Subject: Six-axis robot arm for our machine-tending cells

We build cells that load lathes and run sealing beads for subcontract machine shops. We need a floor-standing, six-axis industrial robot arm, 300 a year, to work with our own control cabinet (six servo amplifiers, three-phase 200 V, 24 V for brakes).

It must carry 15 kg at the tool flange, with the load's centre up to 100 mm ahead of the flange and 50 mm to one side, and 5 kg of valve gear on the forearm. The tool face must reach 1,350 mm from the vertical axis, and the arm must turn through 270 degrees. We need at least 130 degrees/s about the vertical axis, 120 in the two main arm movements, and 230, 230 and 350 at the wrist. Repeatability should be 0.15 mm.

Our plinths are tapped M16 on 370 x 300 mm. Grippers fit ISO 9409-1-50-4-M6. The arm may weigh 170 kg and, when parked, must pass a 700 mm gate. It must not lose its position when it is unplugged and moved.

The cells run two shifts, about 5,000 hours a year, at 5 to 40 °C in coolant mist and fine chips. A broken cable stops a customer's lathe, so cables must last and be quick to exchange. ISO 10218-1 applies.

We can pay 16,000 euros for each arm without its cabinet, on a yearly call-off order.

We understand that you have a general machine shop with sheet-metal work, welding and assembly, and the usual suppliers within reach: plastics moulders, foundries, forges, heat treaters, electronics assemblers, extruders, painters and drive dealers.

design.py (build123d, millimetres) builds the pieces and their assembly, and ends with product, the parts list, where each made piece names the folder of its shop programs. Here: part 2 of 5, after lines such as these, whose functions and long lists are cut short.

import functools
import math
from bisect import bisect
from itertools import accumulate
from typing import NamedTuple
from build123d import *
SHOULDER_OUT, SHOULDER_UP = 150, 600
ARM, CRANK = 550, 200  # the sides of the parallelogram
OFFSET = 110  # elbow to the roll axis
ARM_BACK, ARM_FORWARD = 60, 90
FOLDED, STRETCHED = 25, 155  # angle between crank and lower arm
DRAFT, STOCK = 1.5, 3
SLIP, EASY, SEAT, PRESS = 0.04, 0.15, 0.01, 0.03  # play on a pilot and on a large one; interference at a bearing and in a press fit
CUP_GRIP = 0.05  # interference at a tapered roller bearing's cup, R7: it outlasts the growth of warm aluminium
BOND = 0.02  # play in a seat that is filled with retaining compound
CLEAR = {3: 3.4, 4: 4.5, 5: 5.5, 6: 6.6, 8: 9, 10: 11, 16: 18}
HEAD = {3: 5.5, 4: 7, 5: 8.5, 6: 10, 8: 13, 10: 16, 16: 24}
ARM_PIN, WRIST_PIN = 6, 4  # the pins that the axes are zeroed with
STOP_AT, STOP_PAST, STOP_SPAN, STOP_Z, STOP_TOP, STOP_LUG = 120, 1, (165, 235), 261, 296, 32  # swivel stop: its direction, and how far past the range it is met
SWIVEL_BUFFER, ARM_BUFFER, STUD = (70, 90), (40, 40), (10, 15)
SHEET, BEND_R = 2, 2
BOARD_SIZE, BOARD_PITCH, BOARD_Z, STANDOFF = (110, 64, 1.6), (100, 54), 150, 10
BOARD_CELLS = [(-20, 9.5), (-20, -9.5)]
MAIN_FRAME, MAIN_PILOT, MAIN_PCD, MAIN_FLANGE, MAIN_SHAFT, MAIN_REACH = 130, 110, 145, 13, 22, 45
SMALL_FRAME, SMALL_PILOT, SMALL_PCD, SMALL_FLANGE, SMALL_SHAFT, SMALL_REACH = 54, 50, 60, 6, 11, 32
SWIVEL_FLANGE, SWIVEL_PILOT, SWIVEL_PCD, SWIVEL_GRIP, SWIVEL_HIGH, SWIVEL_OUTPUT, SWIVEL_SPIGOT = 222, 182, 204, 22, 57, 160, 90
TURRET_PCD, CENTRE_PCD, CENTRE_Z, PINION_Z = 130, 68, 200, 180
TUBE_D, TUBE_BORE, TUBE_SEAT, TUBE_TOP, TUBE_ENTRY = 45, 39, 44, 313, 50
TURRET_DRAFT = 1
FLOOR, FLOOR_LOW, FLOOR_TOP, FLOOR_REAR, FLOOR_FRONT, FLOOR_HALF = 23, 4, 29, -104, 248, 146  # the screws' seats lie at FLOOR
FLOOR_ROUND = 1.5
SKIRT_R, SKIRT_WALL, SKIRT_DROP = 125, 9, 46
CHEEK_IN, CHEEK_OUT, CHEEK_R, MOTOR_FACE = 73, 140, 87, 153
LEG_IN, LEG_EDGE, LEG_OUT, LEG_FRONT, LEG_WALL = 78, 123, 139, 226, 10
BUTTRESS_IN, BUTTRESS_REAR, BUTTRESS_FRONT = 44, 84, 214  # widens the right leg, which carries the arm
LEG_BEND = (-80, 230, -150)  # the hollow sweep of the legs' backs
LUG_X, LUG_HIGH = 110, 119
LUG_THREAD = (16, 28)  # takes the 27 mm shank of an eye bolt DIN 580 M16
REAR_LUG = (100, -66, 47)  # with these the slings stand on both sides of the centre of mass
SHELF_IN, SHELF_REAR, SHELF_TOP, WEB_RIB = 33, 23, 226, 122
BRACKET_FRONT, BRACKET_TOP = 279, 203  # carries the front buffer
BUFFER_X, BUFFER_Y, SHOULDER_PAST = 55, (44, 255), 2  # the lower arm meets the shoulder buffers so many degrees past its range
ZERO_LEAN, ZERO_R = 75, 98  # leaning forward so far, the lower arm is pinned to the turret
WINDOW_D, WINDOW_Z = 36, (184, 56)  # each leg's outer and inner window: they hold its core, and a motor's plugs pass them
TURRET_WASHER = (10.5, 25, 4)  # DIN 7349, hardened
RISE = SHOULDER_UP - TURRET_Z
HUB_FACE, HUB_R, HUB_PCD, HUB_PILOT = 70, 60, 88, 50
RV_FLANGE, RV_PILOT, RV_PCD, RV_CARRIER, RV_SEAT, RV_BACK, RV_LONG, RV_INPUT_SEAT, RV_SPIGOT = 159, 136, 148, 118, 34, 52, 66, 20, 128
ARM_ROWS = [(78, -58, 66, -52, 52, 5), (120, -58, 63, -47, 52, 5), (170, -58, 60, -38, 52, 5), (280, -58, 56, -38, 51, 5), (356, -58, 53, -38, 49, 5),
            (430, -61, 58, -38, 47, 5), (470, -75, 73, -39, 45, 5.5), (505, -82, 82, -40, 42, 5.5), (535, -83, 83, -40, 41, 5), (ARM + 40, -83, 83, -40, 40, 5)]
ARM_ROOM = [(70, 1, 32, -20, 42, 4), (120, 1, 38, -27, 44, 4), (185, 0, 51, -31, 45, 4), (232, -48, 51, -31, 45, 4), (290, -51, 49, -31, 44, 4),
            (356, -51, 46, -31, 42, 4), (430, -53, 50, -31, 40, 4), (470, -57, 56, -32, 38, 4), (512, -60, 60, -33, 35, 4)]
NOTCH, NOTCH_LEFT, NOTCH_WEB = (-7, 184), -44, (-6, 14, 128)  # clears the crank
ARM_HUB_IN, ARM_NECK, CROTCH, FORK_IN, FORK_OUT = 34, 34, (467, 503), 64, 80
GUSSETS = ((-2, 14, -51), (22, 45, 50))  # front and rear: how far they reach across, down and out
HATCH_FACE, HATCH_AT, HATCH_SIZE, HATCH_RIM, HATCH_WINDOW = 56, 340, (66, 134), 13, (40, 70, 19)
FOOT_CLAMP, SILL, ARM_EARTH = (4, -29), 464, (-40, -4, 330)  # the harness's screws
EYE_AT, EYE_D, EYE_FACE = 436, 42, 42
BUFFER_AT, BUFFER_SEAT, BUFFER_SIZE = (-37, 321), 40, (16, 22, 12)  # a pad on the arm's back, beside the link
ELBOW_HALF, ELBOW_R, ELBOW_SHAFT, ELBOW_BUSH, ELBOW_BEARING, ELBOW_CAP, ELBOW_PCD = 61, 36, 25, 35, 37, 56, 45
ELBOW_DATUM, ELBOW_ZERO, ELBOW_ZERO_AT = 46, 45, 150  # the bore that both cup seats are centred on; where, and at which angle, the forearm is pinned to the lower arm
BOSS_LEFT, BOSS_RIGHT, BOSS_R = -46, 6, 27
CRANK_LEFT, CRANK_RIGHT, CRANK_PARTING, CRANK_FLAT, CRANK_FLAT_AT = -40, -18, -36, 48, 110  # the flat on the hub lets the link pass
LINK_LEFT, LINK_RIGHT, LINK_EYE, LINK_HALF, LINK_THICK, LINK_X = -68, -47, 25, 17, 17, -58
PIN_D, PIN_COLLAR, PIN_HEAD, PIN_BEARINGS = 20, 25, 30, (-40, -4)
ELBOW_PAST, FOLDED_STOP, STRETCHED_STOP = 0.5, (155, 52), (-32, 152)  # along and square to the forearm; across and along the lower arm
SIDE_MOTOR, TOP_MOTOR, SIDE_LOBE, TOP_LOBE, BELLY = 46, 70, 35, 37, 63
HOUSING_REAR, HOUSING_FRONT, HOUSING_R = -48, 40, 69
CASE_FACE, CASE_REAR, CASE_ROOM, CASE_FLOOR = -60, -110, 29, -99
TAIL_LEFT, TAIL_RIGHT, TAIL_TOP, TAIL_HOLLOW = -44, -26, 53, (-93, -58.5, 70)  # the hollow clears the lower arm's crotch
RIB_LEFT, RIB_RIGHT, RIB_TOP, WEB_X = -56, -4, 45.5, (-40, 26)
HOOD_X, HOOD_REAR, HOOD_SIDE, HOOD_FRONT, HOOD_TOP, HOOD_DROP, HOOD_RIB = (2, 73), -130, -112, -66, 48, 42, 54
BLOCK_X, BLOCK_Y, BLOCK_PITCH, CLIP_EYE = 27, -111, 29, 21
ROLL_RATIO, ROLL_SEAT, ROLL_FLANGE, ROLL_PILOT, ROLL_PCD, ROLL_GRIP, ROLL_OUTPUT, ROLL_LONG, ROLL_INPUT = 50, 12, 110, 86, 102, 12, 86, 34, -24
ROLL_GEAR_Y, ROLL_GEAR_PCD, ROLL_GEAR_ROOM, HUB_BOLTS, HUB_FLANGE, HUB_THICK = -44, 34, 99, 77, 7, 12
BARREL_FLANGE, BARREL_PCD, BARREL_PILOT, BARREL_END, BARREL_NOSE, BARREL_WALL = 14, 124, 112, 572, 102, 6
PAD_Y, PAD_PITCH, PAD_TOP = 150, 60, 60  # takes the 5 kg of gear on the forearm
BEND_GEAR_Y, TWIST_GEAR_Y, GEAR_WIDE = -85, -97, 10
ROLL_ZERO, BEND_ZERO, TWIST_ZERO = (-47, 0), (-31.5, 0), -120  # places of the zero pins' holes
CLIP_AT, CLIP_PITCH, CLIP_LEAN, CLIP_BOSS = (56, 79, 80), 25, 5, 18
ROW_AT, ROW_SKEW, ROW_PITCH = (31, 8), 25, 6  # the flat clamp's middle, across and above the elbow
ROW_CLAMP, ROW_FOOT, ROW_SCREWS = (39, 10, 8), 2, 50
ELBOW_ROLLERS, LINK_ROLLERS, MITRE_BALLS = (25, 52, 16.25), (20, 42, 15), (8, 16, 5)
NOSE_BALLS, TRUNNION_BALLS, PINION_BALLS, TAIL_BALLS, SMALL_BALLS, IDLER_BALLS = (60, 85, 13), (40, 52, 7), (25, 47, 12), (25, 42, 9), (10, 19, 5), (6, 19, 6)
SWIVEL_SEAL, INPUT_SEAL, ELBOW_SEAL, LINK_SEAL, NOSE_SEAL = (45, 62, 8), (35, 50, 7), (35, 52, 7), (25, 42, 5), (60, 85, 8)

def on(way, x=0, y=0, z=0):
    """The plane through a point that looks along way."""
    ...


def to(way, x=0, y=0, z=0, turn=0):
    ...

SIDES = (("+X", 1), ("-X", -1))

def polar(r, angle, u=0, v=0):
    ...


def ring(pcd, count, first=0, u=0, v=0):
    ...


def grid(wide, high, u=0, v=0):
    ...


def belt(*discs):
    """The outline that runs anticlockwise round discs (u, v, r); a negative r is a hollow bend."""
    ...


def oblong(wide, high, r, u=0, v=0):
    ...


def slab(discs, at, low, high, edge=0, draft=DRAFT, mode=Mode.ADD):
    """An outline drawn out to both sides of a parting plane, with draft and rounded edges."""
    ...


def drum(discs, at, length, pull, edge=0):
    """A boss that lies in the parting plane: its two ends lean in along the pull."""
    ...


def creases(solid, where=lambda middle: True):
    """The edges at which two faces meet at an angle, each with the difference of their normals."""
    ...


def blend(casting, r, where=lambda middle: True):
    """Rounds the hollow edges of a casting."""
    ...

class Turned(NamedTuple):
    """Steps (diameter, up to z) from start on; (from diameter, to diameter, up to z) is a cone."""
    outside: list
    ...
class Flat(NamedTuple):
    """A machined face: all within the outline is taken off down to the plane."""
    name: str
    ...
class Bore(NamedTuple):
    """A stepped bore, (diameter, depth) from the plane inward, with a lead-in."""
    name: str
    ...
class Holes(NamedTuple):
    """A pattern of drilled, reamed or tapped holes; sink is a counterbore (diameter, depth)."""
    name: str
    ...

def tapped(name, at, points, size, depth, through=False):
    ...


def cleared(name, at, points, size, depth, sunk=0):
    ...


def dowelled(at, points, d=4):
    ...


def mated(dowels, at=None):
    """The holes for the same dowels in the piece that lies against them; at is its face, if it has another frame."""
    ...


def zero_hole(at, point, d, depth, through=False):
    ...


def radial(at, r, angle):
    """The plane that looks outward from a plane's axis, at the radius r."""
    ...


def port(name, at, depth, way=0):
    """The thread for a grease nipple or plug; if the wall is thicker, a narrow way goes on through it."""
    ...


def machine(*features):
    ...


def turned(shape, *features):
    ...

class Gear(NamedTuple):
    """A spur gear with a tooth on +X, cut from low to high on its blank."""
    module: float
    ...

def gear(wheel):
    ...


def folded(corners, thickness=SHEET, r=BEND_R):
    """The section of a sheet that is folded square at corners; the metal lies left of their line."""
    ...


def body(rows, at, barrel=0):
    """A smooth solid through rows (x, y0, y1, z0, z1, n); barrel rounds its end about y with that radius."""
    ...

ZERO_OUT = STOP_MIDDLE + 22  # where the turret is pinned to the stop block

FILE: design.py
# The battery board keeps the encoders' counts
BOARD_HOLES = Holes("screws", on("+Z", z=BOARD_SIZE[2]), grid(*BOARD_PITCH), 3.2, BOARD_SIZE[2])
HOLDER_HOLES = Holes("cell holders", BOARD_HOLES.at, [(x + side * 23.25, y - side * 6) for x, y in BOARD_CELLS for side in (1, -1)], 2.6, BOARD_SIZE[2])


def make_battery_board():
    with BuildPart() as board:
        with BuildSketch():
            Rectangle(*BOARD_SIZE[:2])
        extrude(amount=BOARD_SIZE[2])
        machine(BOARD_HOLES, HOLDER_HOLES)
    return board.part


# ---------------------------------------------------------------- turret

RV_CASE_POINTS = ring(RV_PCD, 16, 11.25)
RV_HOLDING = RV_CASE_POINTS[1::4]  # these screws hold the reducer by themselves; the others also pass through the motor plate
RV_HUB_POINTS = [point for first in (-26, 0, 26) for point in ring(HUB_PCD, 3, first)]
CHEEK_FACES = [Flat("cheek face", on(way, side * CHEEK_OUT, SHOULDER_OUT, RISE), ((0, 0, CHEEK_R + 1),), STOCK + 3) for way, side in SIDES]
FLOOR_EDGES = [Flat("floor's edge", on(way, side * CHEEK_OUT, (FLOOR_FRONT + FLOOR_REAR) / 2, 18), oblong(FLOOR_FRONT - FLOOR_REAR + 20, 32, 1), 2 * STOCK + 1)
               for way, side in SIDES]  # flush with the cheeks: the turret lies on them to be bored
CHEEK_DEPTH = CHEEK_OUT - HUB_FACE - RV_SEAT
CHEEK_BORES = [Bore("reducer seat", face.at, [(RV_FLANGE + 1, CHEEK_DEPTH), (RV_PILOT, CHEEK_OUT - CHEEK_IN + 1)], 1) for face in CHEEK_FACES]
CHEEK_THREADS = [tapped("reducer screws", face.at.offset(-CHEEK_DEPTH), RV_CASE_POINTS, 6, 15) for face in CHEEK_FACES]
TURRET_FACE = Flat("swivel face", on("-Z"), ((0, 0, SWIVEL_OUTPUT / 2 + 8),))
TURRET_BORE = Bore("swivel pilot and seal seat", TURRET_FACE.at, [(SWIVEL_SPIGOT, 6), (SWIVEL_SEAL[1], 6 + SWIVEL_SEAL[2]), (TUBE_ENTRY, FLOOR_TOP)])
TURRET_HOLES = Holes("swivel screws", on("+Z", z=FLOOR_TOP), [point for first in (74, 100, 126) for point in ring(TURRET_PCD, 3, first)], CLEAR[10], FLOOR_TOP,
                     sink=(TURRET_WASHER[1] + 1, FLOOR_TOP - FLOOR))  # in three groups, all clear of the shelf
TURRET_LUGS = [tapped("lifting eyes", on("+Z", z=z), [(side * x, y) for _, side in SIDES], *LUG_THREAD) for x, y, z in ((LUG_X, SHOULDER_OUT, RISE + LUG_HIGH), REAR_LUG)]
TURRET_BUFFERS = [tapped("buffer", on("+Z", BUFFER_X, y, z), [(0, 0)], STUD[0], STUD[1] + 1.5) for y, z in zip(BUFFER_Y, (SHELF_TOP, BRACKET_TOP))]
TURRET_SEATS = [Holes(f"seats of the {threads.name}", threads.at.offset(2 * STOCK), threads.points, d, 2 * STOCK, through=False)
                for threads, d in zip(TURRET_LUGS + TURRET_BUFFERS, (36, 42, 50, 50))]
CLIP_SEAT = to("-Y", *CLIP_AT) * Rot(-CLIP_PITCH, 0, 0)
TURRET_CLIP = tapped("harness clip", Plane(CLIP_SEAT), [(0, 0)], 5, LEG_WALL + 2)
TURRET_DOWEL = dowelled(TURRET_FACE.at, [polar(TURRET_PCD / 2, 200)], 8)
TURRET_CLAMPS = [Holes("clamping holes", on(way, side * LEG_OUT), [(y, side * z) for y, z in ((-28, 62), (190, 60), (112, 150))], 9, LEG_OUT - inner)
                 for (way, side), inner in zip(SIDES, (BUTTRESS_IN, LEG_IN))]  # they also vent the legs' cores
FLOOR_CLAMPS = Holes("clamping holes", on("+Z", z=FLOOR_TOP), [(-45, 200), (20, 170), (122, -125)], 9, FLOOR_TOP - FLOOR_LOW)
GREASE_TOP = (0, -38)  # the swivel's grease comes out here, above the reducer
ZERO_EAR = polar(ZERO_R, 90 - ZERO_LEAN, SHOULDER_OUT, RISE)


def drafted(y):
    """How far a face of the turret has leant in at y."""
    return abs(y - SHOULDER_OUT) * math.tan(math.radians(TURRET_DRAFT))


TURRET_ENTRY = FLOOR_TOP - drafted(TUBE_ENTRY / 2 + 4)  # where the cable entry's rim lies on the floor
TURRET_OUTLET = tapped("grease outlet", on("+Z", z=FLOOR_TOP - drafted(GREASE_TOP[1] + 4)), [GREASE_TOP], 6, FLOOR - 3, True)
TURRET_ZEROS = [zero_hole(on("+Z", z=FLOOR_TOP), (0, ZERO_OUT), ARM_PIN, FLOOR_TOP - FLOOR_LOW, True), zero_hole(on("+X", LEG_IN + 24), ZERO_EAR, ARM_PIN, 22, True)]
TURRET_PARTING = on("-Y", y=SHOULDER_OUT)
WINDOWS = [(on("+X", LEG_OUT, SHOULDER_OUT, WINDOW_Z[0]), on("-X", BUTTRESS_IN, SHOULDER_OUT, WINDOW_Z[1])),
           (on("-X", -LEG_OUT, SHOULDER_OUT, WINDOW_Z[0]), on("+X", -LEG_IN, SHOULDER_OUT, WINDOW_Z[1]))]


def leg_wall(discs, inner, outer, edge, both=False):
    """An outline as seen from the side, drawn out between two faces that lean in from the turret's parting; the rim of the inner one is rounded, or both."""
    reach, low = 260, (FLOOR_LOW + FLOOR_TOP) / 2
    lean = drafted(SHOULDER_OUT + reach)
    with BuildSketch(Plane.XY.offset(low)) as plan:
        Polygon(*[(x, SHOULDER_OUT + y) for x, y in ((inner, 0), (inner + lean, -reach), (outer - lean, -reach), (outer, 0), (outer - lean, reach), (inner + lean, reach))], align=None)
    wall = (extrude(plan.sketch, RISE - low, mode=Mode.PRIVATE) & slab(discs, on("+X", outer + 1), inner - outer - 2, 0, draft=0, mode=Mode.PRIVATE)).solid()
    rims = [e for e in wall.edges() if abs((e % 0.5).X) < 0.5 and abs((e @ 0.5).Y - SHOULDER_OUT) > 0.01 and low + 0.1 < (e @ 0.5).Z < RISE - 1]
    add(wall.fillet(edge, [e for e in rims if both or (e @ 0.5).X < (inner + outer) / 2]))


def from_parting(outline, end, edge, past=0):
    """An outline as seen from behind, drawn out from the turret's parting to y = end, and so far the other way."""
    reach = SHOULDER_OUT - end
    slab(outline, TURRET_PARTING, min(reach, -past), max(reach, 0), edge=edge, draft=TURRET_DRAFT)


def shelf(seat, tip, root):
    """The outline of a buffer's ledge on the right leg."""
    top = seat + STOCK + 2
    return (LEG_EDGE + 3, top - 4, 4), (SHELF_IN + 4, top - 4, 4), (SHELF_IN + 4, top - tip, 4), (LEG_EDGE + 3, top - root, 4)


# Both legs are closed boxes. At the swivel's peak torque the right one twists 1 mrad and bears 30 MPa; under a buffer's 17 kN its ledges bear 85 MPa
@functools.cache
def turret_shape():
    middle, toward = (FLOOR_LOW + FLOOR_TOP) / 2, Plane.XY.rotated((0, 0, STOP_AT + 180))
    edge = ((FLOOR_FRONT - 12, 0, 4), (SHOULDER_OUT, RISE, CHEEK_R - 6), (-97, 226, -150), (FLOOR_REAR, 8, 4))
    leg = ((LEG_FRONT - 4, 0, 4), (SHOULDER_OUT, RISE, CHEEK_R - 15), LEG_BEND, (-44, 0, 4))
    gussets = [((BUTTRESS_REAR + 6, SHELF_TOP - 72, 4), (BUTTRESS_REAR + 6, SHELF_TOP - 6, 4), (SHELF_REAR + 8, SHELF_TOP - 6, 4)),
               ((BUTTRESS_FRONT - 8, BRACKET_TOP - 120, 4), (BRACKET_FRONT - 8, BRACKET_TOP - 6, 4), (BUTTRESS_FRONT - 8, BRACKET_TOP - 6, 4))]
    with BuildPart() as walls:
        leg_wall(leg, LEG_IN, LEG_OUT - 6, 5)
        leg_wall(edge, LEG_EDGE, LEG_OUT, 3, both=True)
        blend(walls, 5)
    with BuildPart() as half:
        add(walls.part)
        drum(((0, 0, CHEEK_R),), on("+X", CHEEK_IN - 1, SHOULDER_OUT, RISE), CHEEK_OUT + STOCK + 3 - CHEEK_IN, (0, 1, 0), edge=2)
        Turned([(52, 32, LUG_HIGH + 1), (32, 2, LUG_HIGH + STOCK)], start=CHEEK_R - 14, edge=0).spin(on("+Z", LUG_X, SHOULDER_OUT, RISE))
        blend(half, 6, lambda point: point.Z > RISE + CHEEK_R - 14)
        blend(half, 3)
        slab(oblong(36, 40, 6, REAR_LUG[0], REAR_LUG[2] + STOCK - 20), on("-Y", y=10), 0, 29 - REAR_LUG[1], edge=4, draft=TURRET_DRAFT)
    with BuildPart() as ledge:
        add(walls.part)
        from_parting(shelf(SHELF_TOP, 20, 33), SHELF_REAR, 1.5, 3)
        blend(ledge, 3, lambda point: point.Z > BRACKET_TOP - 13 and point.Y < SHOULDER_OUT - 1)
    with BuildPart() as right:
        add(walls.part)
        for top, end in ((SHELF_TOP, BUTTRESS_REAR), (BRACKET_TOP, BUTTRESS_FRONT)):
            from_parting(oblong(LEG_EDGE - BUTTRESS_IN, top - middle, 8, (LEG_EDGE + BUTTRESS_IN) / 2, (top + middle) / 2 - 3), end, 5, 6)
        blend(right, 4, lambda point: abs(point.X - LEG_IN) < 7 and point.Z > middle + 1 and abs(point.Y - SHOULDER_OUT) > 1)
        add([ledge.part, half.part])
        from_parting(shelf(BRACKET_TOP, 15, 30), BRACKET_FRONT, 1.5)
        for gusset in gussets:
            leg_wall(gusset, BUFFER_X - 3, BUFFER_X + 13, 3, both=True)
        blend(right, 3, lambda point: point.Z > 80 and BUFFER_X - 2.5 < point.X < BUFFER_X + 14 and abs(point.Y - SHOULDER_OUT) > 55)
        slab(oblong(LEG_EDGE - BUTTRESS_IN - 8, 10, 4, (LEG_EDGE + BUTTRESS_IN) / 2 + 4, WEB_RIB), on("-Y", y=BUTTRESS_REAR + 4), 0, 20, edge=3)
        upper, lower = ((*tuple((CLIP_SEAT * Pos(0, along * CLIP_BOSS / 2, -3)).position)[1:], 3) for along in (1, -1))
        leg_wall((upper, lower, (BUTTRESS_REAR + 4, lower[1] - 4, 3)), CLIP_AT[0] - CLIP_BOSS / 2, CLIP_AT[0] + CLIP_BOSS / 2, 2, both=True)
        slab(oblong(21, 26, 6, LEG_IN + 13, ZERO_EAR[1]), on("-Y", y=ZERO_EAR[0] - 24), -34, 0, edge=4)
    with BuildPart() as floor:
        slab(oblong(3 * FLOOR_HALF, FLOOR_FRONT - FLOOR_REAR, 2, 0, (FLOOR_FRONT + FLOOR_REAR) / 2), Plane.XY, 0, 2 * FLOOR, draft=0)
        slab(((0, 0, SKIRT_R + 7),), Plane.XY, 0, 2 * FLOOR, draft=0)
        slab(((*polar(STOP_SPAN[1] - 16, STOP_AT + 180), 26), (FLOOR_HALF - 18, FLOOR_REAR + 20, 10), (20, -105, 10)), Plane.XY, 0, 2 * FLOOR, draft=0)
        blend(floor, 15)
        slab(oblong(2 * FLOOR_HALF, FLOOR_TOP - FLOOR_LOW, 8, 0, middle), TURRET_PARTING, -110, SHOULDER_OUT + STOP_SPAN[1], draft=TURRET_DRAFT, mode=Mode.INTERSECT)
        fillet([edge for edge, _ in creases(floor.solid())], FLOOR_ROUND)
        flare = 2 * (SKIRT_DROP + middle) * math.tan(math.radians(DRAFT))
        Turned([(2 * SKIRT_R - flare, 2 * SKIRT_R, middle)], [(2 * (SKIRT_R - SKIRT_WALL), 2 * (SKIRT_R - SKIRT_WALL) - flare, middle)], -SKIRT_DROP, 1).spin()
        slab(((0, 0, SWIVEL_OUTPUT / 2 + 6),), on("+Z", z=middle), -middle - STOCK, 0)
        near, far = SKIRT_R - SKIRT_WALL + 3, STOP_SPAN[1]
        slab(oblong(far - near, STOP_LUG + 2, 8, (far + near) / 2), toward.offset(middle), -SKIRT_DROP - middle + 1, 0, edge=3)
        blend(floor, 3, lambda point: point.Z > 0)
    with BuildPart() as shape:
        add([floor.part, right.part, half.part.mirror(Plane.YZ)])
        blend(shape, 3, lambda point: middle < point.Z < FLOOR_TOP + 1)
    return shape.part


@functools.cache
def turret_rooms():
    """The cores of both legs and both cheeks, with their prints."""
    front, low, middle = LEG_FRONT - LEG_WALL - 8, FLOOR_TOP + 7, (LEG_OUT + LEG_IN) / 2
    hollow = ((front, low, 8), (front - 2, RISE - 88, 7), (SHOULDER_OUT, RISE, -CHEEK_R - 3), (89, RISE - 88, 7), (*LEG_BEND[:2], LEG_BEND[2] - LEG_WALL), (4, low, 8))
    wide = oblong(BUTTRESS_FRONT - BUTTRESS_REAR - 2 * LEG_WALL, BRACKET_TOP - 10 - FLOOR_TOP, 10, (BUTTRESS_FRONT + BUTTRESS_REAR) / 2, (BRACKET_TOP - 10 + FLOOR_TOP) / 2)
    rooms = []
    for (way, side), windows, face in zip(SIDES, WINDOWS, CHEEK_FACES):
        with BuildPart() as leg:
            slab(hollow, on("+X", side * middle), LEG_WALL + middle - LEG_OUT, LEG_OUT - LEG_WALL - middle, edge=4)
            if side > 0:
                slab(wide, on("+X", middle), BUTTRESS_IN + LEG_WALL - middle, 0, edge=4)
            for window in windows:
                Turned([(WINDOW_D + 0.4, WINDOW_D - 0.8, 20), (WINDOW_D - 0.8, 2, 22)], start=-LEG_WALL - 2, edge=0).spin(window)
        inner, seat, pilot, rim = CHEEK_IN - CHEEK_OUT - 20, RV_FLANGE + 1 - 2 * STOCK, RV_PILOT - 2 * STOCK, 2 * CHEEK_R + 2
        rooms += [leg.part, turned(Turned([(2, pilot, inner), (pilot, STOCK - CHEEK_DEPTH), (seat, STOCK), (rim, 24), (rim, 2, 27)],
                                          start=inner - 3, edge=0)).moved(face.at.location)]
    return rooms


def make_turret():
    with BuildPart() as turret:
        add(turret_shape())
        add(turret_rooms(), mode=Mode.SUBTRACT)
        machine(*CHEEK_FACES, *FLOOR_EDGES, *CHEEK_BORES, *CHEEK_THREADS, TURRET_FACE, TURRET_BORE, TURRET_HOLES, *TURRET_SEATS, *TURRET_LUGS, *TURRET_BUFFERS,
                TURRET_DOWEL, TURRET_CLIP, TURRET_OUTLET, *TURRET_ZEROS, *TURRET_CLAMPS, FLOOR_CLAMPS)
    return turret.part


# The motor plate is centred on the reducer's case, so that the input gear runs within 0.02 of its axis; z runs outward from the reducer's output face
PLATE_OUT = MOTOR_FACE - HUB_FACE
MOTOR_PLATE = Turned([(RV_FLANGE, CHEEK_OUT - HUB_FACE + 0.3), (2 * CHEEK_R - 1, PLATE_OUT - 4), (2 * CHEEK_R - 1, 2 * CHEEK_R - 8, PLATE_OUT)],
                     [(RV_SPIGOT, RV_LONG + 2), (INPUT_SEAL[0] + 8, PLATE_OUT - 5 - INPUT_SEAL[2]), (INPUT_SEAL[1], PLATE_OUT - 5), (MAIN_PILOT, PLATE_OUT)], RV_BACK, 0.5)
MOTOR_PLATE_HOLES = cleared("reducer screws", on("+Z", z=PLATE_OUT), [p for p in RV_CASE_POINTS if p not in RV_HOLDING], 6, PLATE_OUT - RV_BACK, 7)
MOTOR_PLATE_POCKETS = Holes("room for the holding screws", on("-Z", z=RV_BACK), [(u, -v) for u, v in RV_HOLDING], 13, 7, through=False)
MOTOR_PLATE_THREADS = tapped("motor screws", MOTOR_PLATE_HOLES.at, ring(MAIN_PCD, 4, 45), 8, 14)
MOTOR_PLATE_PORTS = [tapped("grease inlet and drain", on(way, side * (CHEEK_R - 0.5), 0, PLATE_OUT - 7.5), [(0, 0)], 6, 8) for way, side in SIDES]
MOTOR_PLATE_WAYS = [*(Holes("grease way", port.at, [(0, 0)], 3, 25, through=False) for port in MOTOR_PLATE_PORTS),
                    Holes("grease way", on("-Z", z=RV_LONG + 2), ring(122, 2), 4, 11, through=False)]


def make_motor_plate():
    with BuildPart() as plate:
        MOTOR_PLATE.spin()
        machine(MOTOR_PLATE_HOLES, MOTOR_PLATE_POCKETS, MOTOR_PLATE_THREADS, *MOTOR_PLATE_PORTS, *MOTOR_PLATE_WAYS)
        MOTOR_PLATE_WAYS[-1].point()
    return plate.part


# ---------------------------------------------------------------- lower arm, crank and link

ARM_FRAME = Plane((0, 0, 0), x_dir=(0, 0, 1), z_dir=(0, 1, 0))
ARM_FACE = Flat("hub face", on("+X", HUB_FACE), ((0, 0, HUB_R + 2),))
ARM_BORE = Bore("reducer pilot", ARM_FACE.at, [(HUB_PILOT, 7)])
ARM_THREADS = tapped("reducer screws", ARM_FACE.at, RV_HUB_POINTS, 10, 24)
ARM_DOWEL = dowelled(ARM_FACE.at, [polar(HUB_PCD / 2, 60)], 8)
ARM_OUTLET = port("grease outlet", on("-X", ARM_HUB_IN), 8, HUB_FACE - ARM_HUB_IN - 6)  # beyond the reducer's gears
EAR_FACES = [Flat("ear face", on(way, side * FORK_OUT, 0, ARM), ((0, -side * 20, 44), (0, 0, 44))) for way, side in SIDES]
EAR_BORES = [Bore("elbow bore", face.at, [(ELBOW_BUSH, FORK_OUT - FORK_IN + 1)]) for face in EAR_FACES]
EAR_THREADS = [tapped("cap screws", face.at, ring(ELBOW_PCD, 4, 45), 4, 11) for face in EAR_FACES]
ARM_EYE = tapped("thread for a cable holder", on("-Y", 0, -EYE_FACE, EYE_AT), [(0, 0)], 12, 14, True)
ARM_PAD_THREAD = tapped("pad screw", on("-Y", y=-BUFFER_SEAT), [BUFFER_AT], 6, 12.5, True)
ARM_CLAMP = tapped("harness clamp", on("-Z", *FOOT_CLAMP, ARM_ROWS[0][0]), [(0, 0)], 6, 11)
FOLDED_SEAT = Pos(0, 0, ARM) * Rot(FOLDED - ELBOW_PAST - 90, 0, 0) * Pos(0, FOLDED_STOP[0], FOLDED_STOP[1] - ARM_BUFFER[1])
ARM_STOPS = [tapped("elbow buffer", at, [(0, 0)], STUD[0], depth, through) for at, depth, through in (
    (Plane(FOLDED_SEAT), STUD[1] + 1.5, False), (on("+Y", STRETCHED_STOP[0], NOTCH_WEB[1], STRETCHED_STOP[1]), NOTCH_WEB[1] - NOTCH_WEB[0], True))]
ARM_EARTH_THREAD = tapped("earth screw", on("+X", *ARM_EARTH), [(0, 0)], 6, 12)
ARM_ZEROS = [zero_hole(on("+X", ARM_HUB_IN + ARM_NECK), (0, ZERO_R), ARM_PIN, 12), zero_hole(EAR_FACES[1].at, (0, ELBOW_ZERO), ARM_PIN, FORK_OUT - FORK_IN, True)]
HATCH_OUTLINE = oblong(*HATCH_SIZE, 10)
HATCH_POINTS = [(side * (HATCH_SIZE[0] - HATCH_RIM) / 2, k * (HATCH_SIZE[1] / 2 - 10)) for side in (1, -1) for k in (-1, 0, 1)]
HATCH = Flat("hatch face", on("+X", HATCH_FACE, 0, HATCH_AT), oblong(HATCH_SIZE[0] + 4, HATCH_SIZE[1] + 4, 12))
HATCH_THREADS = tapped("cover screws", HATCH.at, HATCH_POINTS, 4, 7.5)


def stop_pad(buffer, lean):
    """Two discs of an outline whose edge lies flat on a shoulder buffer when the arm leans back so far."""
    _, y, z = buffer.at.origin - Vector(0, SHOULDER_OUT, RISE - ARM_BUFFER[1])
    return [(*tuple(Vector(y + along, z + 4).rotate(Axis.Z, -lean))[:2], 4) for along in (-14, 14)]

# Two gussets carry the box section down to the hub. The root bears 70 MPa at the swivel's peak torque and 140 on its buffer, the fork 85 under the elbow's buffers
@functools.cache
def lower_arm_shape():
    with BuildPart() as shape:
        add(body(ARM_ROWS, ARM_FRAME, barrel=40))
        (right, top), (back, face, low) = NOTCH, NOTCH_WEB
        slab(oblong(100, 200, 10, right - 51, low - 100), Plane.XZ, -60, 60, draft=-DRAFT, mode=Mode.SUBTRACT)
        slab(oblong(100, 200, 6, right - 50, top - 100), on("-Y", y=face), -60, 0, draft=-DRAFT, mode=Mode.SUBTRACT)
        slab(oblong(right - NOTCH_LEFT, 200, 6, (right + NOTCH_LEFT) / 2, top - 100), on("-Y", y=back), 0, 60, draft=-DRAFT, mode=Mode.SUBTRACT)
        drum(((0, 0, HUB_R + 2), (0, 100, 38)), on("+X", ARM_HUB_IN), ARM_NECK, (0, 1, 0))
        rear, front = stop_pad(TURRET_BUFFERS[0], ARM_BACK + SHOULDER_PAST), stop_pad(TURRET_BUFFERS[1], -ARM_FORWARD - SHOULDER_PAST)
        drum((*rear, (0, 40, 10), *front, (0, 150, 12)), on("+X", ARM_HUB_IN), ARM_NECK, (0, 1, 0))
        for across, down, out in GUSSETS:
            foot = ARM_ROWS[0][0] + 2
            slab(((across, foot, 4), (ARM_HUB_IN + 6, down, 4), (ARM_HUB_IN + 6, foot, 4)), Plane.XZ, min(out, 0), max(out, 0), edge=2)
        drum(((0, 0, HUB_R),), on("+X", HUB_FACE - 14), 14 + STOCK + 1, (0, 1, 0))
        drum(HATCH_OUTLINE, HATCH.at.offset(-20), 20 + STOCK + 0.5, (0, 1, 0))
        slab(((0, EYE_AT, EYE_D / 2),), on("-Y", y=-32), 0, EYE_FACE - 32, edge=1, draft=6)
        slab(oblong(34, 104, 5, 34, 138), on("-Y", y=-28), 0, 25, edge=2, draft=3)
        blend(shape, 2, lambda middle: abs(middle.Z - EYE_AT) < EYE_D)
        slab(oblong(BUFFER_SIZE[0] + 4, BUFFER_SIZE[1] + 4, 5, *BUFFER_AT), on("-Y", y=-25), 0, BUFFER_SEAT - 25, edge=1)
        lower, upper = ((*tuple((FOLDED_SEAT * Pos(0, along, -4)).position)[1:], 4) for along in (18, -18))
        drum(((30, lower[1] - 6, 4), lower, upper, (30, upper[1] + 6, 4)), on("+X", -23), 46, (0, 1, 0))
        drum(((20, FOLDED_SEAT.position.Z, 13), (51, FOLDED_SEAT.position.Z, 10)), on("+X", -52), 102, (0, 1, 0), edge=0)
    return shape.part


@functools.cache
def lower_arm_room():
    with BuildPart() as room:
        add(body(ARM_ROOM, ARM_FRAME))
        slab(((0, 0, 11),), ARM_EARTH_THREAD.at, -20, 0, draft=0, mode=Mode.SUBTRACT)
        slab(((0, SILL + 8, 8), (FORK_IN - 36, SILL + 22, 22), (FORK_IN - 8, SILL + 52, 8), (0, SILL + 52, 8)), Plane.XZ, -70, 0, draft=0)  # clears the harness and its clip
        slab(oblong(*HATCH_WINDOW), HATCH.at, -25, 30, draft=0)
        gap = ((16 - FORK_IN, CROTCH[0] + 12, 12), (-8, CROTCH[0] + 8, 8), (13, CROTCH[1] - 12, -12), (FORK_IN - 8, CROTCH[1] + 8, 8), (FORK_IN - 8, ARM + 80, 8),
               (8 - FORK_IN, ARM + 80, 8), (8 - FORK_IN, CROTCH[1] - 5, 8))
        slab(gap, Plane.XZ, -70, 70, draft=0)
        slab(oblong(45, 64, 8, 10.5, 11), on("+Z", z=10), 0, 64, draft=0)
    return room.part


def make_lower_arm():
    with BuildPart() as arm:
        add(lower_arm_shape())
        add(lower_arm_room(), mode=Mode.SUBTRACT)
        machine(ARM_FACE, ARM_BORE, ARM_THREADS, *EAR_FACES, *EAR_BORES, *EAR_THREADS, ARM_EYE, ARM_PAD_THREAD, ARM_DOWEL, *ARM_OUTLET, ARM_CLAMP, ARM_EARTH_THREAD,
                *ARM_STOPS, *ARM_ZEROS, HATCH, HATCH_THREADS)
    return arm.part


HATCH_HOLES = cleared("screws", on("+Z", z=SHEET), HATCH_POINTS, 4, SHEET)


def make_arm_cover():
    with BuildPart() as cover:
        slab(HATCH_OUTLINE, Plane.XY, 0, SHEET, draft=0)
        machine(HATCH_HOLES)
    return cover.part


def pin_boss():
    """Faces, bearing seats, grease inlet and outlet for a link pin, the same on crank and tail."""
    faces = [Flat("boss face", on(way, x, -CRANK), ((0, 0, BOSS_R + 1),), stock) for way, x, stock in (("-X", BOSS_LEFT, 4), ("+X", BOSS_RIGHT, 4))]
    depths = (PIN_BEARINGS[0] + LINK_ROLLERS[2] - BOSS_LEFT, BOSS_RIGHT - PIN_BEARINGS[1] + LINK_ROLLERS[2])
    bores = [Bore("bearing seat", faces[0].at, [(LINK_ROLLERS[1] - CUP_GRIP, depths[0]), (LINK_ROLLERS[1] - 6, BOSS_RIGHT - BOSS_LEFT - depths[1] + 1)]),
             Bore("bearing seat", faces[1].at, [(LINK_ROLLERS[1] - CUP_GRIP, depths[1])])]
    way = on("-Y", sum(PIN_BEARINGS) / 2, -CRANK - BOSS_R)
    return faces, bores, [Holes("grease way", way, [(0, 0)], 2.5, 12), tapped("grease nipple", way, [(0, 0)], 6, 4.5),
                          *port("grease outlet", on("-Z", PIN_BEARINGS[1] + 3, -CRANK, -BOSS_R), 7)]


BOSS_FACES, BOSS_BORES, BOSS_GREASE = pin_boss()
CRANK_FACE = Flat("hub face", on("-X", -HUB_FACE), ((0, 0, HUB_R + 2),))
CRANK_BORE = Bore("reducer pilot", CRANK_FACE.at, [(HUB_PILOT, 7)])
CRANK_HUB = to("-X", -HUB_FACE, turn=60 - CRANK_FLAT_AT)  # the flat lies between two groups of screws
CRANK_THREADS = tapped("reducer screws", Plane(CRANK_HUB), RV_HUB_POINTS, 10, 24)
CRANK_DOWEL = ARM_DOWEL._replace(at=CRANK_THREADS.at)
CRANK_OUTLET = port("grease outlet", on("+X", CRANK_RIGHT - 11), 15)


@functools.cache
def crank_shape():
    parting = on("+X", CRANK_PARTING)
    horn = Plane(Rot(90 - STRETCHED - ELBOW_PAST, 0, 0) * parting.location)  # the lower arm's frame as it meets the horn
    face, along = NOTCH_WEB[1] + ARM_BUFFER[1], STRETCHED_STOP[1]
    with BuildPart() as shape:
        slab(((0, 0, HUB_R),), parting, -HUB_FACE - STOCK - CRANK_PARTING, 0)
        slab(oblong(30, 90, 3, CRANK_FLAT + 15), Plane(parting.location * Rot(0, 0, CRANK_FLAT_AT)), -40, 0, draft=-DRAFT, mode=Mode.SUBTRACT)
        slab(((0, 0, 42), (face + 24, along - 16, 10), (face + 10, along + 10, 8), (face - 8, along - 30, -10)), horn, CRANK_LEFT - CRANK_PARTING + 0.5,
             CRANK_RIGHT - CRANK_PARTING - 0.5, edge=3)
        slab(oblong(22, ARM_BUFFER[0] + 2, 5, face + 11, along), horn, STRETCHED_STOP[0] - 19 - CRANK_PARTING, STRETCHED_STOP[0] + 19 - CRANK_PARTING, edge=2)
        slab(((0, 0, 44), (-CRANK, 0, BOSS_R - 6)), parting, CRANK_LEFT - CRANK_PARTING, CRANK_RIGHT - CRANK_PARTING, edge=3)
        slab(((-CRANK, 0, BOSS_R),), parting, BOSS_LEFT - STOCK - CRANK_PARTING, BOSS_RIGHT + STOCK - CRANK_PARTING)
        blend(shape, 3, lambda middle: middle.Y < -CRANK / 2)
        slab(((0, 0, 30), (-CRANK + 48, 0, 14)), on("+X", CRANK_RIGHT), -11, 0, edge=4, draft=5, mode=Mode.SUBTRACT)
        slab(((0, 0, HUB_PILOT / 2 - STOCK),), on("+X", -HUB_FACE - STOCK), 0, 30, edge=4, draft=5, mode=Mode.SUBTRACT)
    return shape.part


def make_crank():
    with BuildPart() as crank:
        add(crank_shape())
        machine(CRANK_FACE, CRANK_BORE, CRANK_THREADS, CRANK_DOWEL, *CRANK_OUTLET, *BOSS_FACES, *BOSS_BORES, *BOSS_GREASE)
    return crank.part


LINK_WIDE = LINK_RIGHT - LINK_LEFT
LINK_OUTER = [Flat("eye face", on("-X", LINK_LEFT, 0, z), ((0, 0, LINK_EYE + 1),)) for z in (0, ARM)]
LINK_INNER = [Flat("eye face", on("+X", LINK_RIGHT, 0, z), ((0, 0, LINK_EYE + 1),)) for z in (0, ARM)]
LINK_BORES = [Bore("pin bore", face.at, [(PIN_HEAD + 1, 3), (PIN_D, LINK_WIDE + 0.3)], 0) for face in LINK_OUTER]
LINK_CLAMPS = Holes("clamping holes", on("+X", LINK_X + LINK_THICK / 2, 0, ARM / 2), [(0, side * 90) for side in (1, -1)], 6, LINK_THICK - 4)


@functools.cache
def link_shape():
    half = LINK_THICK / 2
    parting = on("+X", LINK_X)
    with BuildPart() as shape:
        slab(((0, 0, LINK_HALF), (0, ARM, LINK_HALF)), parting, -half, half, edge=3, draft=3)
        for z in (0, ARM):
            slab(((0, z, LINK_EYE),), parting, LINK_LEFT - 2 - LINK_X, LINK_RIGHT + 2 - LINK_X, draft=3)
        slab(((0, 48, 8), (0, ARM - 48, 8)), parting.offset(-half), 0, 4, edge=3, draft=10, mode=Mode.SUBTRACT)
    return shape.part


def make_link():
    with BuildPart() as link:
        add(link_shape())
        machine(*LINK_OUTER, *LINK_INNER, *LINK_BORES, LINK_CLAMPS)
    return link.part


# Pivot pins and shaft; z is the robot's x
PIN_THREAD = (17, 1, PIN_BEARINGS[1] - 1, PIN_BEARINGS[1] + 5.5)  # diameter, pitch, from, to
# The link pin has no shoulder where it is bent most: a loose collar spaces its bearings from the link
LINK_PIN = Turned([(PIN_HEAD, LINK_LEFT + 3), (PIN_D + 2 * PRESS, LINK_RIGHT - 1), (PIN_D - SEAT, PIN_BEARINGS[1] - 3), (15.4, PIN_THREAD[2]), (PIN_THREAD[0], PIN_THREAD[3])],
                  start=LINK_LEFT)
PIN_RING = Turned([(PIN_COLLAR, PIN_BEARINGS[0])], [(PIN_D + BOND, PIN_BEARINGS[0])], LINK_RIGHT, 0.3)
ELBOW_OUT = ELBOW_BEARING + ELBOW_ROLLERS[2]
ELBOW_NUT = FORK_OUT - 2
ELBOW_THREAD = (20, 1, ELBOW_NUT - 1, ELBOW_NUT + 6.3)
ELBOW_PIN = Turned([(ELBOW_CAP, -FORK_OUT), (ELBOW_BUSH - SEAT, -ELBOW_OUT), (ELBOW_SHAFT - SEAT, ELBOW_NUT - 4), (18.4, ELBOW_THREAD[2]),
                    (ELBOW_THREAD[0], ELBOW_THREAD[3])], start=-FORK_OUT - 7, edge=0.6)
ELBOW_PIN_HOLES = cleared("screws", on("-Z", z=-FORK_OUT - 7), ring(ELBOW_PCD, 4, 45), 4, 7, 4)
ELBOW_SLEEVE = Turned([(ELBOW_BUSH - 2 * SEAT, ELBOW_NUT)], [(ELBOW_SHAFT, ELBOW_NUT)], ELBOW_OUT)
ELBOW_COVER = Turned([(ELBOW_CAP, FORK_OUT + 7)], [(ELBOW_BUSH, FORK_OUT + 5), (0, FORK_OUT + 7)], FORK_OUT, 0.6)
ELBOW_COVER_HOLES = cleared("screws", on("+Z", z=FORK_OUT + 7), ring(ELBOW_PCD, 4, 45), 4, 7, 4)


def make_link_pin():
    return turned(LINK_PIN)


def make_pin_collar():
    return turned(PIN_RING)


def make_elbow_shaft():
    return turned(ELBOW_PIN, ELBOW_PIN_HOLES)


def make_elbow_bush():
    return turned(ELBOW_SLEEVE)


def make_elbow_cap():
    return turned(ELBOW_COVER, ELBOW_COVER_HOLES)


# ---------------------------------------------------------------- forearm; its origin is the elbow

def lobes(grow=0, nose=0.0, v=OFFSET):
    """The outline round the three motors; nose, from 0 to 1, draws it in toward the barrel."""
    rear = ((0, 0, BELLY), (SIDE_MOTOR, 0, SIDE_LOBE), (0, TOP_MOTOR, TOP_LOBE), (-SIDE_MOTOR, 0, SIDE_LOBE))
    front = ((0, -10, 52), (18, 0, 45), (0, 20, 44), (-18, 0, 45))
    return tuple((a[0] + nose * (b[0] - a[0]), v + a[1] + nose * (b[1] - a[1]), a[2] + nose * (b[2] - a[2]) + grow) for a, b in zip(rear, front))


def lobed(grow, first, last, count=7):
    """Sections of the housing from first to last."""
    places = [first + (last - first) * k / (count - 1) for k in range(count)]
    return [on("-Y", y=y) * belt(*lobes(grow, ((y - HOUSING_REAR + STOCK) / (HOUSING_FRONT - HOUSING_REAR)) ** 3 if y > HOUSING_REAR else 0)) for y in places]


CASE_POINTS = [(x, OFFSET + z) for x, z in ((43, 52), (-43, 52), (-32, -45), (0, -56), (32, -45))]
CASE_DOWELS = [(side * 53, OFFSET + 41) for side in (1, -1)]
HOUSING_BACK = Flat("gear case face", on("-Y", y=HOUSING_REAR), lobes(2))
HOUSING_FACE = Flat("barrel face", on("+Y", 0, HOUSING_FRONT, OFFSET), ((0, 0, HOUSING_R + 1),))
HOUSING_BORE = Bore("barrel and reducer seats", HOUSING_FACE.at, [(BARREL_PILOT, HOUSING_FRONT - ROLL_SEAT), (ROLL_PILOT, HOUSING_FRONT + 4)])
HOUSING_THREADS = tapped("barrel screws", HOUSING_FACE.at, ring(BARREL_PCD, 8, 22.5), 6, 13)
HOUSING_ROLL_THREADS = tapped("reducer screws", on("+Y", 0, ROLL_SEAT, OFFSET), ring(ROLL_PCD, 8), 4, 9.5)
HOUSING_CASE_THREADS = tapped("gear case screws", HOUSING_BACK.at, CASE_POINTS, 5, 10)
HOUSING_DOWELS = dowelled(HOUSING_BACK.at, CASE_DOWELS)
HOUSING_BARREL_DOWEL = dowelled(HOUSING_FACE.at, [(BARREL_PCD / 2, 0)])
HOUSING_OUTLET = port("grease outlet", on("+X", SIDE_MOTOR + SIDE_LOBE, -30, OFFSET), 12)
LUG_FACES = [Flat("lug face", on(way, side * ELBOW_HALF), ((0, 0, ELBOW_R + 1),)) for way, side in SIDES]
LUG_KEEL = Flat("keel", LUG_FACES[1].at, ((0, 0, ELBOW_R), (*polar(ELBOW_ZERO, ELBOW_ZERO_AT), 12)))
LUG_BORES = [Bore("bearing seat", face.at, [(ELBOW_ROLLERS[1] - CUP_GRIP, ELBOW_HALF - ELBOW_BEARING)]) for face in LUG_FACES]
LUG_DATUM = Bore("datum bore", LUG_FACES[0].at, [(ELBOW_DATUM, ELBOW_HALF + ELBOW_BEARING + 1)], 0)
LUG_ZERO = zero_hole(LUG_FACES[1].at, polar(ELBOW_ZERO, ELBOW_ZERO_AT), ARM_PIN, 12)
LUG_PORTS = [port(name, radial(on("+X", x), ELBOW_R + 1, angle), ELBOW_R - ELBOW_DATUM / 2 + 2)[0] for name, x, angle in (("grease nipple", -26, 10), ("grease outlet", 20, -100))]
LUG_PAD = Plane(Rot(0, 0, -1) * to("+Y", y=ELBOW_R + 2.5))  # it has the lug's draft
LUG_CLIP_SEAT = LUG_PAD.location * Pos(ROW_AT[0], -ROW_AT[1], 0) * Rot(0, 0, ROW_SKEW)
LUG_CLIP = tapped("flat clamp", Plane(LUG_CLIP_SEAT), ring(ROW_SCREWS, 2), 4, 7.5)
HOUSING_GEAR_ROOM = Bore("room for the roll gear", on("-Y", 0, HOUSING_REAR, OFFSET), [(ROLL_GEAR_ROOM, ROLL_GEAR_Y + 11 - HOUSING_REAR)], 0)


# The tail is ribbed on both sides: folded, its neck bears 48 MPa at the elbow's rated torque and 121 MPa at its peak
@functools.cache
def forearm_housing_shape():
    y, z, r = TAIL_HOLLOW
    tail = ((-5, 0, 24), (-30, 22, 22), (-85, TAIL_TOP - 30, 30), (-140, TAIL_TOP - 22, 21), (-CRANK, 0, 22), (y, z, -r))
    left_rib = ((-10, 10, 18), (-30, 21, 20), (-85, TAIL_TOP - 30, 28), (-126, TAIL_TOP - 22, 19), (y, z, -r - 1))  # ends short of the link
    right_rib = ((-10, 10, 18), (-30, RIB_TOP - 23, 20), (-126, RIB_TOP - 17, 17), (-CRANK, 0, 21), (y, z, -r - 1))  # passes under the gear case
    middle = (TAIL_LEFT + TAIL_RIGHT) / 2
    with BuildPart() as shape:
        loft(lobed(0, HOUSING_REAR - STOCK, HOUSING_FRONT - 2))
        Turned([(2 * BELLY - 4, 2 * HOUSING_R, -8), (2 * HOUSING_R, HOUSING_FRONT + STOCK)], start=HOUSING_REAR + 6, edge=0).spin(on("+Y", z=OFFSET))
        slab(((0, 0, ELBOW_R + 1),), Plane.YZ, -ELBOW_HALF - STOCK, ELBOW_HALF + STOCK, draft=1)
        slab(((0, 0, ELBOW_R - 4), (20, 64, 12), (-32, 64, 12)), Plane.YZ, *WEB_X, edge=5)
        slab(tail, on("+X", middle), TAIL_LEFT - middle, TAIL_RIGHT - middle, edge=3)
        slab(((-CRANK, 0, BOSS_R),), on("+X", middle), BOSS_LEFT - STOCK - middle, BOSS_RIGHT + STOCK - middle)
        blend(shape, 3)
        slab(left_rib, on("+X", middle), RIB_LEFT - middle, 0, edge=3, draft=0)
        slab(right_rib, on("+X", middle), 0, RIB_RIGHT - middle, edge=3, draft=0)
        slab(((*polar(20, -ELBOW_ZERO_AT), 14), (*polar(ELBOW_ZERO, -ELBOW_ZERO_AT), 9)), Plane.YZ, -ELBOW_HALF - STOCK + 0.5, 0, draft=1)
        slab(((*polar(ROW_SCREWS / 2, ROW_SKEW, ROW_AT[0], -ROW_AT[1]), 7), (0, 9, 3), (0, -27, 3)), LUG_PAD.offset(-10), 0, 10, edge=2)
    return shape.part


@functools.cache
def forearm_housing_room():
    with BuildPart() as room:
        loft(lobed(-10, HOUSING_REAR - STOCK - 1, -4, 3), ruled=True)
        for x, z in CASE_POINTS[:2]:
            slab(((x, z, 8), (math.copysign(CASE_DOWELS[0][0], x), CASE_DOWELS[0][1], 8), (x * 1.5, z + 12, 8))[::1 if x > 0 else -1], on("-Y"), 0, 60, draft=0,
                 mode=Mode.SUBTRACT)
        for x, z in CASE_POINTS[2:]:
            slab(((x, z, 8),), on("-Y"), 0, 60, draft=0, mode=Mode.SUBTRACT)
        Turned([(ROLL_PILOT - 2 * STOCK, ROLL_SEAT + STOCK), (BARREL_PILOT - 2 * STOCK, HOUSING_FRONT + 30)], start=-8, edge=0).spin(on("+Y", z=OFFSET))
        Turned([(ELBOW_DATUM - 2 * STOCK, ELBOW_HALF + 25)], start=-ELBOW_HALF - 25, edge=0).spin(Plane.YZ)
    return room.part


def make_forearm_housing():
    with BuildPart() as housing:
        add(forearm_housing_shape())
        add(forearm_housing_room(), mode=Mode.SUBTRACT)
        machine(HOUSING_BACK, HOUSING_FACE, HOUSING_BORE, HOUSING_THREADS, HOUSING_ROLL_THREADS, HOUSING_CASE_THREADS, HOUSING_DOWELS, *LUG_FACES, *LUG_BORES,
                HOUSING_GEAR_ROOM, LUG_CLIP, LUG_KEEL, LUG_DATUM, LUG_ZERO, *LUG_PORTS, HOUSING_BARREL_DOWEL, *HOUSING_OUTLET, *BOSS_FACES, *BOSS_BORES, *BOSS_GREASE)
    return housing.part


MOTOR_SPOTS = [(0, CASE_FACE, OFFSET + TOP_MOTOR), (SIDE_MOTOR, CASE_REAR, OFFSET), (-SIDE_MOTOR, CASE_REAR, OFFSET)]  # roll, bend, twist
GEAR_CASE_JOINT = Flat("joint face", on("+Y", 0, HOUSING_REAR, OFFSET), oblong(170, 184, 10, 0, -20))
GEAR_CASE_BACK = Flat("motor face", on("-Y", y=CASE_REAR), ((SIDE_MOTOR, OFFSET, SIDE_LOBE + 2), (-SIDE_MOTOR, OFFSET, SIDE_LOBE + 2)))
GEAR_CASE_TOP = Flat("top motor face", on("-Y", *MOTOR_SPOTS[0]), ((0, 0, SIDE_LOBE),))
GEAR_CASE_BORES = [Bore("motor seat", on("-Y", *spot), [(SMALL_PILOT, 26)]) for spot in MOTOR_SPOTS]
GEAR_CASE_THREADS = [tapped("motor screws", bore.at, ring(SMALL_PCD, 4), 4, 7.5) for bore in GEAR_CASE_BORES]
GEAR_CASE_HOLES = cleared("screws", on("-Y", y=CASE_FACE - 1), CASE_POINTS, 5, HOUSING_REAR - CASE_FACE + 1, 1)
GEAR_CASE_DOWELS = mated(HOUSING_DOWELS)
GEAR_CASE_RIB = Flat("hood face", on("-Z", HOOD_RIB, 0, HOOD_TOP), oblong(22, 72, 2, 0, 78), 5)
HOOD_POINTS = [(HOOD_RIB, y) for y in (-100, -82)]
GEAR_CASE_HOOD_THREADS = tapped("hood screws", on("-Z", z=HOOD_TOP), [(x, -y) for x, y in HOOD_POINTS], 5, 10)
GEAR_CASE_NIPPLE = tapped("grease nipple", on("-Y", y=CASE_REAR), [(0, OFFSET + 20)], 6, 12, True)


@functools.cache
def gear_case_shape():
    parting = on("-Y", y=HOUSING_REAR + STOCK)
    deep = HOUSING_REAR + 2 * STOCK - CASE_REAR
    with BuildPart() as shape:
        slab(lobes(0.2), parting, 0, HOUSING_REAR + STOCK - CASE_FACE + 1, edge=2)
        slab(((SIDE_MOTOR, OFFSET, SIDE_LOBE), (-SIDE_MOTOR, OFFSET, SIDE_LOBE)), parting, 0, deep, draft=1.1)
        slab(((0, OFFSET + TOP_MOTOR, SIDE_LOBE - 0.5),), parting, 0, HOUSING_REAR + 2 * STOCK - CASE_FACE)
        slab(oblong(18, 44, 4, HOOD_RIB, HOOD_TOP + 18), parting, 0, deep - STOCK - 1, edge=2)
    return shape.part


@functools.cache
def gear_case_room():
    with BuildPart() as room:
        slab(((SIDE_MOTOR - 3, OFFSET, CASE_ROOM + 1), (3 - SIDE_MOTOR, OFFSET, CASE_ROOM + 1)), on("-Y", y=HOUSING_REAR + 25), 0, HOUSING_REAR + 25 - CASE_FLOOR,
             edge=2, draft=0.5)
    return room.part


def make_gear_case():
    with BuildPart() as case:
        add(gear_case_shape())
        add(gear_case_room(), mode=Mode.SUBTRACT)
        machine(GEAR_CASE_JOINT, GEAR_CASE_BACK, GEAR_CASE_TOP, *GEAR_CASE_BORES, *GEAR_CASE_THREADS, GEAR_CASE_HOLES, GEAR_CASE_DOWELS, GEAR_CASE_RIB,
                GEAR_CASE_HOOD_THREADS, GEAR_CASE_NIPPLE)
    return case.part


HOOD_SECTION = [(HOOD_FRONT, HOOD_TOP), (HOOD_REAR, HOOD_TOP), (HOOD_REAR, HOOD_TOP - HOOD_DROP)]
HOOD_PLAN = [(HOOD_X[0], HOOD_SIDE), (HOOD_X[0], HOOD_REAR), (HOOD_X[1], HOOD_REAR), (HOOD_X[1], HOOD_SIDE)]
HOOD_CORNER = SHEET + BEND_R + 1
HOOD_FACE = on("-Z", z=HOOD_TOP - SHEET)
HOOD_HOLES = cleared("screws", HOOD_FACE, [(x, -y) for x, y in HOOD_POINTS], 5, SHEET)
HOOD_BLOCK_HOLES = cleared("block screws", HOOD_FACE, [(BLOCK_X + side * BLOCK_PITCH / 2, -BLOCK_Y) for side in (1, -1)], 3, SHEET)
HOOD_WINDOW = oblong(22, 18, 2, BLOCK_X, BLOCK_Y)


def make_junction_hood():
    with BuildPart() as hood:
        extrude(on("+X", HOOD_X[0] + HOOD_CORNER) * folded(HOOD_SECTION), HOOD_X[1] - HOOD_X[0] - 2 * HOOD_CORNER, dir=(1, 0, 0))
        extrude(on("+Z", z=HOOD_TOP - HOOD_DROP) * folded(HOOD_PLAN), HOOD_DROP - HOOD_CORNER, dir=(0, 0, 1))
        slab(HOOD_WINDOW, on("+Z", z=HOOD_TOP), -SHEET, 0, draft=0, mode=Mode.SUBTRACT)
        machine(HOOD_HOLES, HOOD_BLOCK_HOLES)
    return hood.part


# Gears behind the forearm
def set_screw(z, hub=24):
    return (tapped("set screw", on("+X", hub / 2, 0, z), [(0, 0)], 4, 7, True),)


ROLL_GEAR_LONG = ROLL_SEAT + ROLL_INPUT - ROLL_GEAR_Y
ROLL_GEAR_HOLES = cleared("screws", on("-Z", z=ROLL_GEAR_LONG - 6), ring(ROLL_GEAR_PCD, 6), 3, 6)
ROLL_GEAR = Gear(1, 94, 0, 9, Turned([(96, 9), (50, ROLL_GEAR_LONG + 3)],
    [(TAIL_BALLS[1] + BOND, TAIL_BALLS[2]), (40.5, ROLL_GEAR_LONG - 6), (28, ROLL_GEAR_LONG), (40, ROLL_GEAR_LONG + 3)], edge=0.3), holes=(ROLL_GEAR_HOLES,))
ROLL_PINION = Gear(1, 46, 10, 20, Turned([(24, 10), (48, 20)], [(SMALL_SHAFT, 20)], edge=0.3), SMALL_SHAFT, set_screw(5))  # the twist motor has one too
WRIST_PINION = Gear(1, 40, 0, GEAR_WIDE, Turned([(42, GEAR_WIDE), (24, 22)], [(SMALL_SHAFT, 22)], edge=0.3), SMALL_SHAFT, set_screw(16))
BEND_GEAR_LONG = ROLL_GEAR_Y - BEND_GEAR_Y  # its hub stops on the tail bearing
BEND_GEAR = Gear(1, 52, 0, GEAR_WIDE, Turned([(54, GEAR_WIDE), (38, 22), (30, BEND_GEAR_LONG)], [(25, BEND_GEAR_LONG)], edge=0.3), 25, set_screw(16, 38))
TWIST_GEAR = Gear(1, 46, 0, GEAR_WIDE, Turned([(48, GEAR_WIDE)], [(8, GEAR_WIDE)], edge=0.3), 8)  # the bend motor draws out past it


def make_roll_gear():
    return gear(ROLL_GEAR)


def make_roll_pinion():
    return gear(ROLL_PINION)


def make_wrist_pinion():
    return gear(WRIST_PINION)


def make_bend_gear():
    return gear(BEND_GEAR)


def make_twist_gear():
    return gear(TWIST_GEAR)


# Barrel, roll tube and the two shafts in it; z is the distance from the elbow along the forearm
NOSE_SEAT = BARREL_END - NOSE_SEAL[2] - 1 - NOSE_BALLS[2]
NOSE_FLOAT = 0.5  # room behind the nose bearing, which slides in its seat as the warm barrel outgrows the steel tube
BARREL_FACE = Flat("nose face", on("+Z", z=BARREL_END), ((0, 0, BARREL_NOSE / 2 + 2),))
BARREL_BORE = Bore("bearing and seal seat", BARREL_FACE.at, [(NOSE_BALLS[1] - SEAT, BARREL_END - NOSE_SEAT + NOSE_FLOAT)])
BARREL_HOLES = cleared("screws", on("+Z", z=HOUSING_FRONT + BARREL_FLANGE), ring(BARREL_PCD, 8, 22.5), 6, BARREL_FLANGE)
BARREL_SEAT = Turned([(2 * HOUSING_R + 4, HOUSING_FRONT + BARREL_FLANGE + 4)], [(BARREL_PCD - HEAD[6] - 1, HOUSING_FRONT + BARREL_FLANGE + 4)],
                     HOUSING_FRONT + BARREL_FLANGE, 0)
BARREL_PAD = Flat("load pad", on("-Y", 0, -PAD_TOP, PAD_Y), oblong(40, PAD_PITCH + 40, 4))
BARREL_PAD_THREADS = tapped("load screws", BARREL_PAD.at, [(0, side * PAD_PITCH / 2) for side in (1, -1)], 6, 9)
BARREL_DOWEL = mated(HOUSING_BARREL_DOWEL, on("-Z", z=HOUSING_FRONT))
BARREL_ZERO = zero_hole(BARREL_FACE.at, ROLL_ZERO, WRIST_PIN, 8)
BARREL_SPIGOT = 5
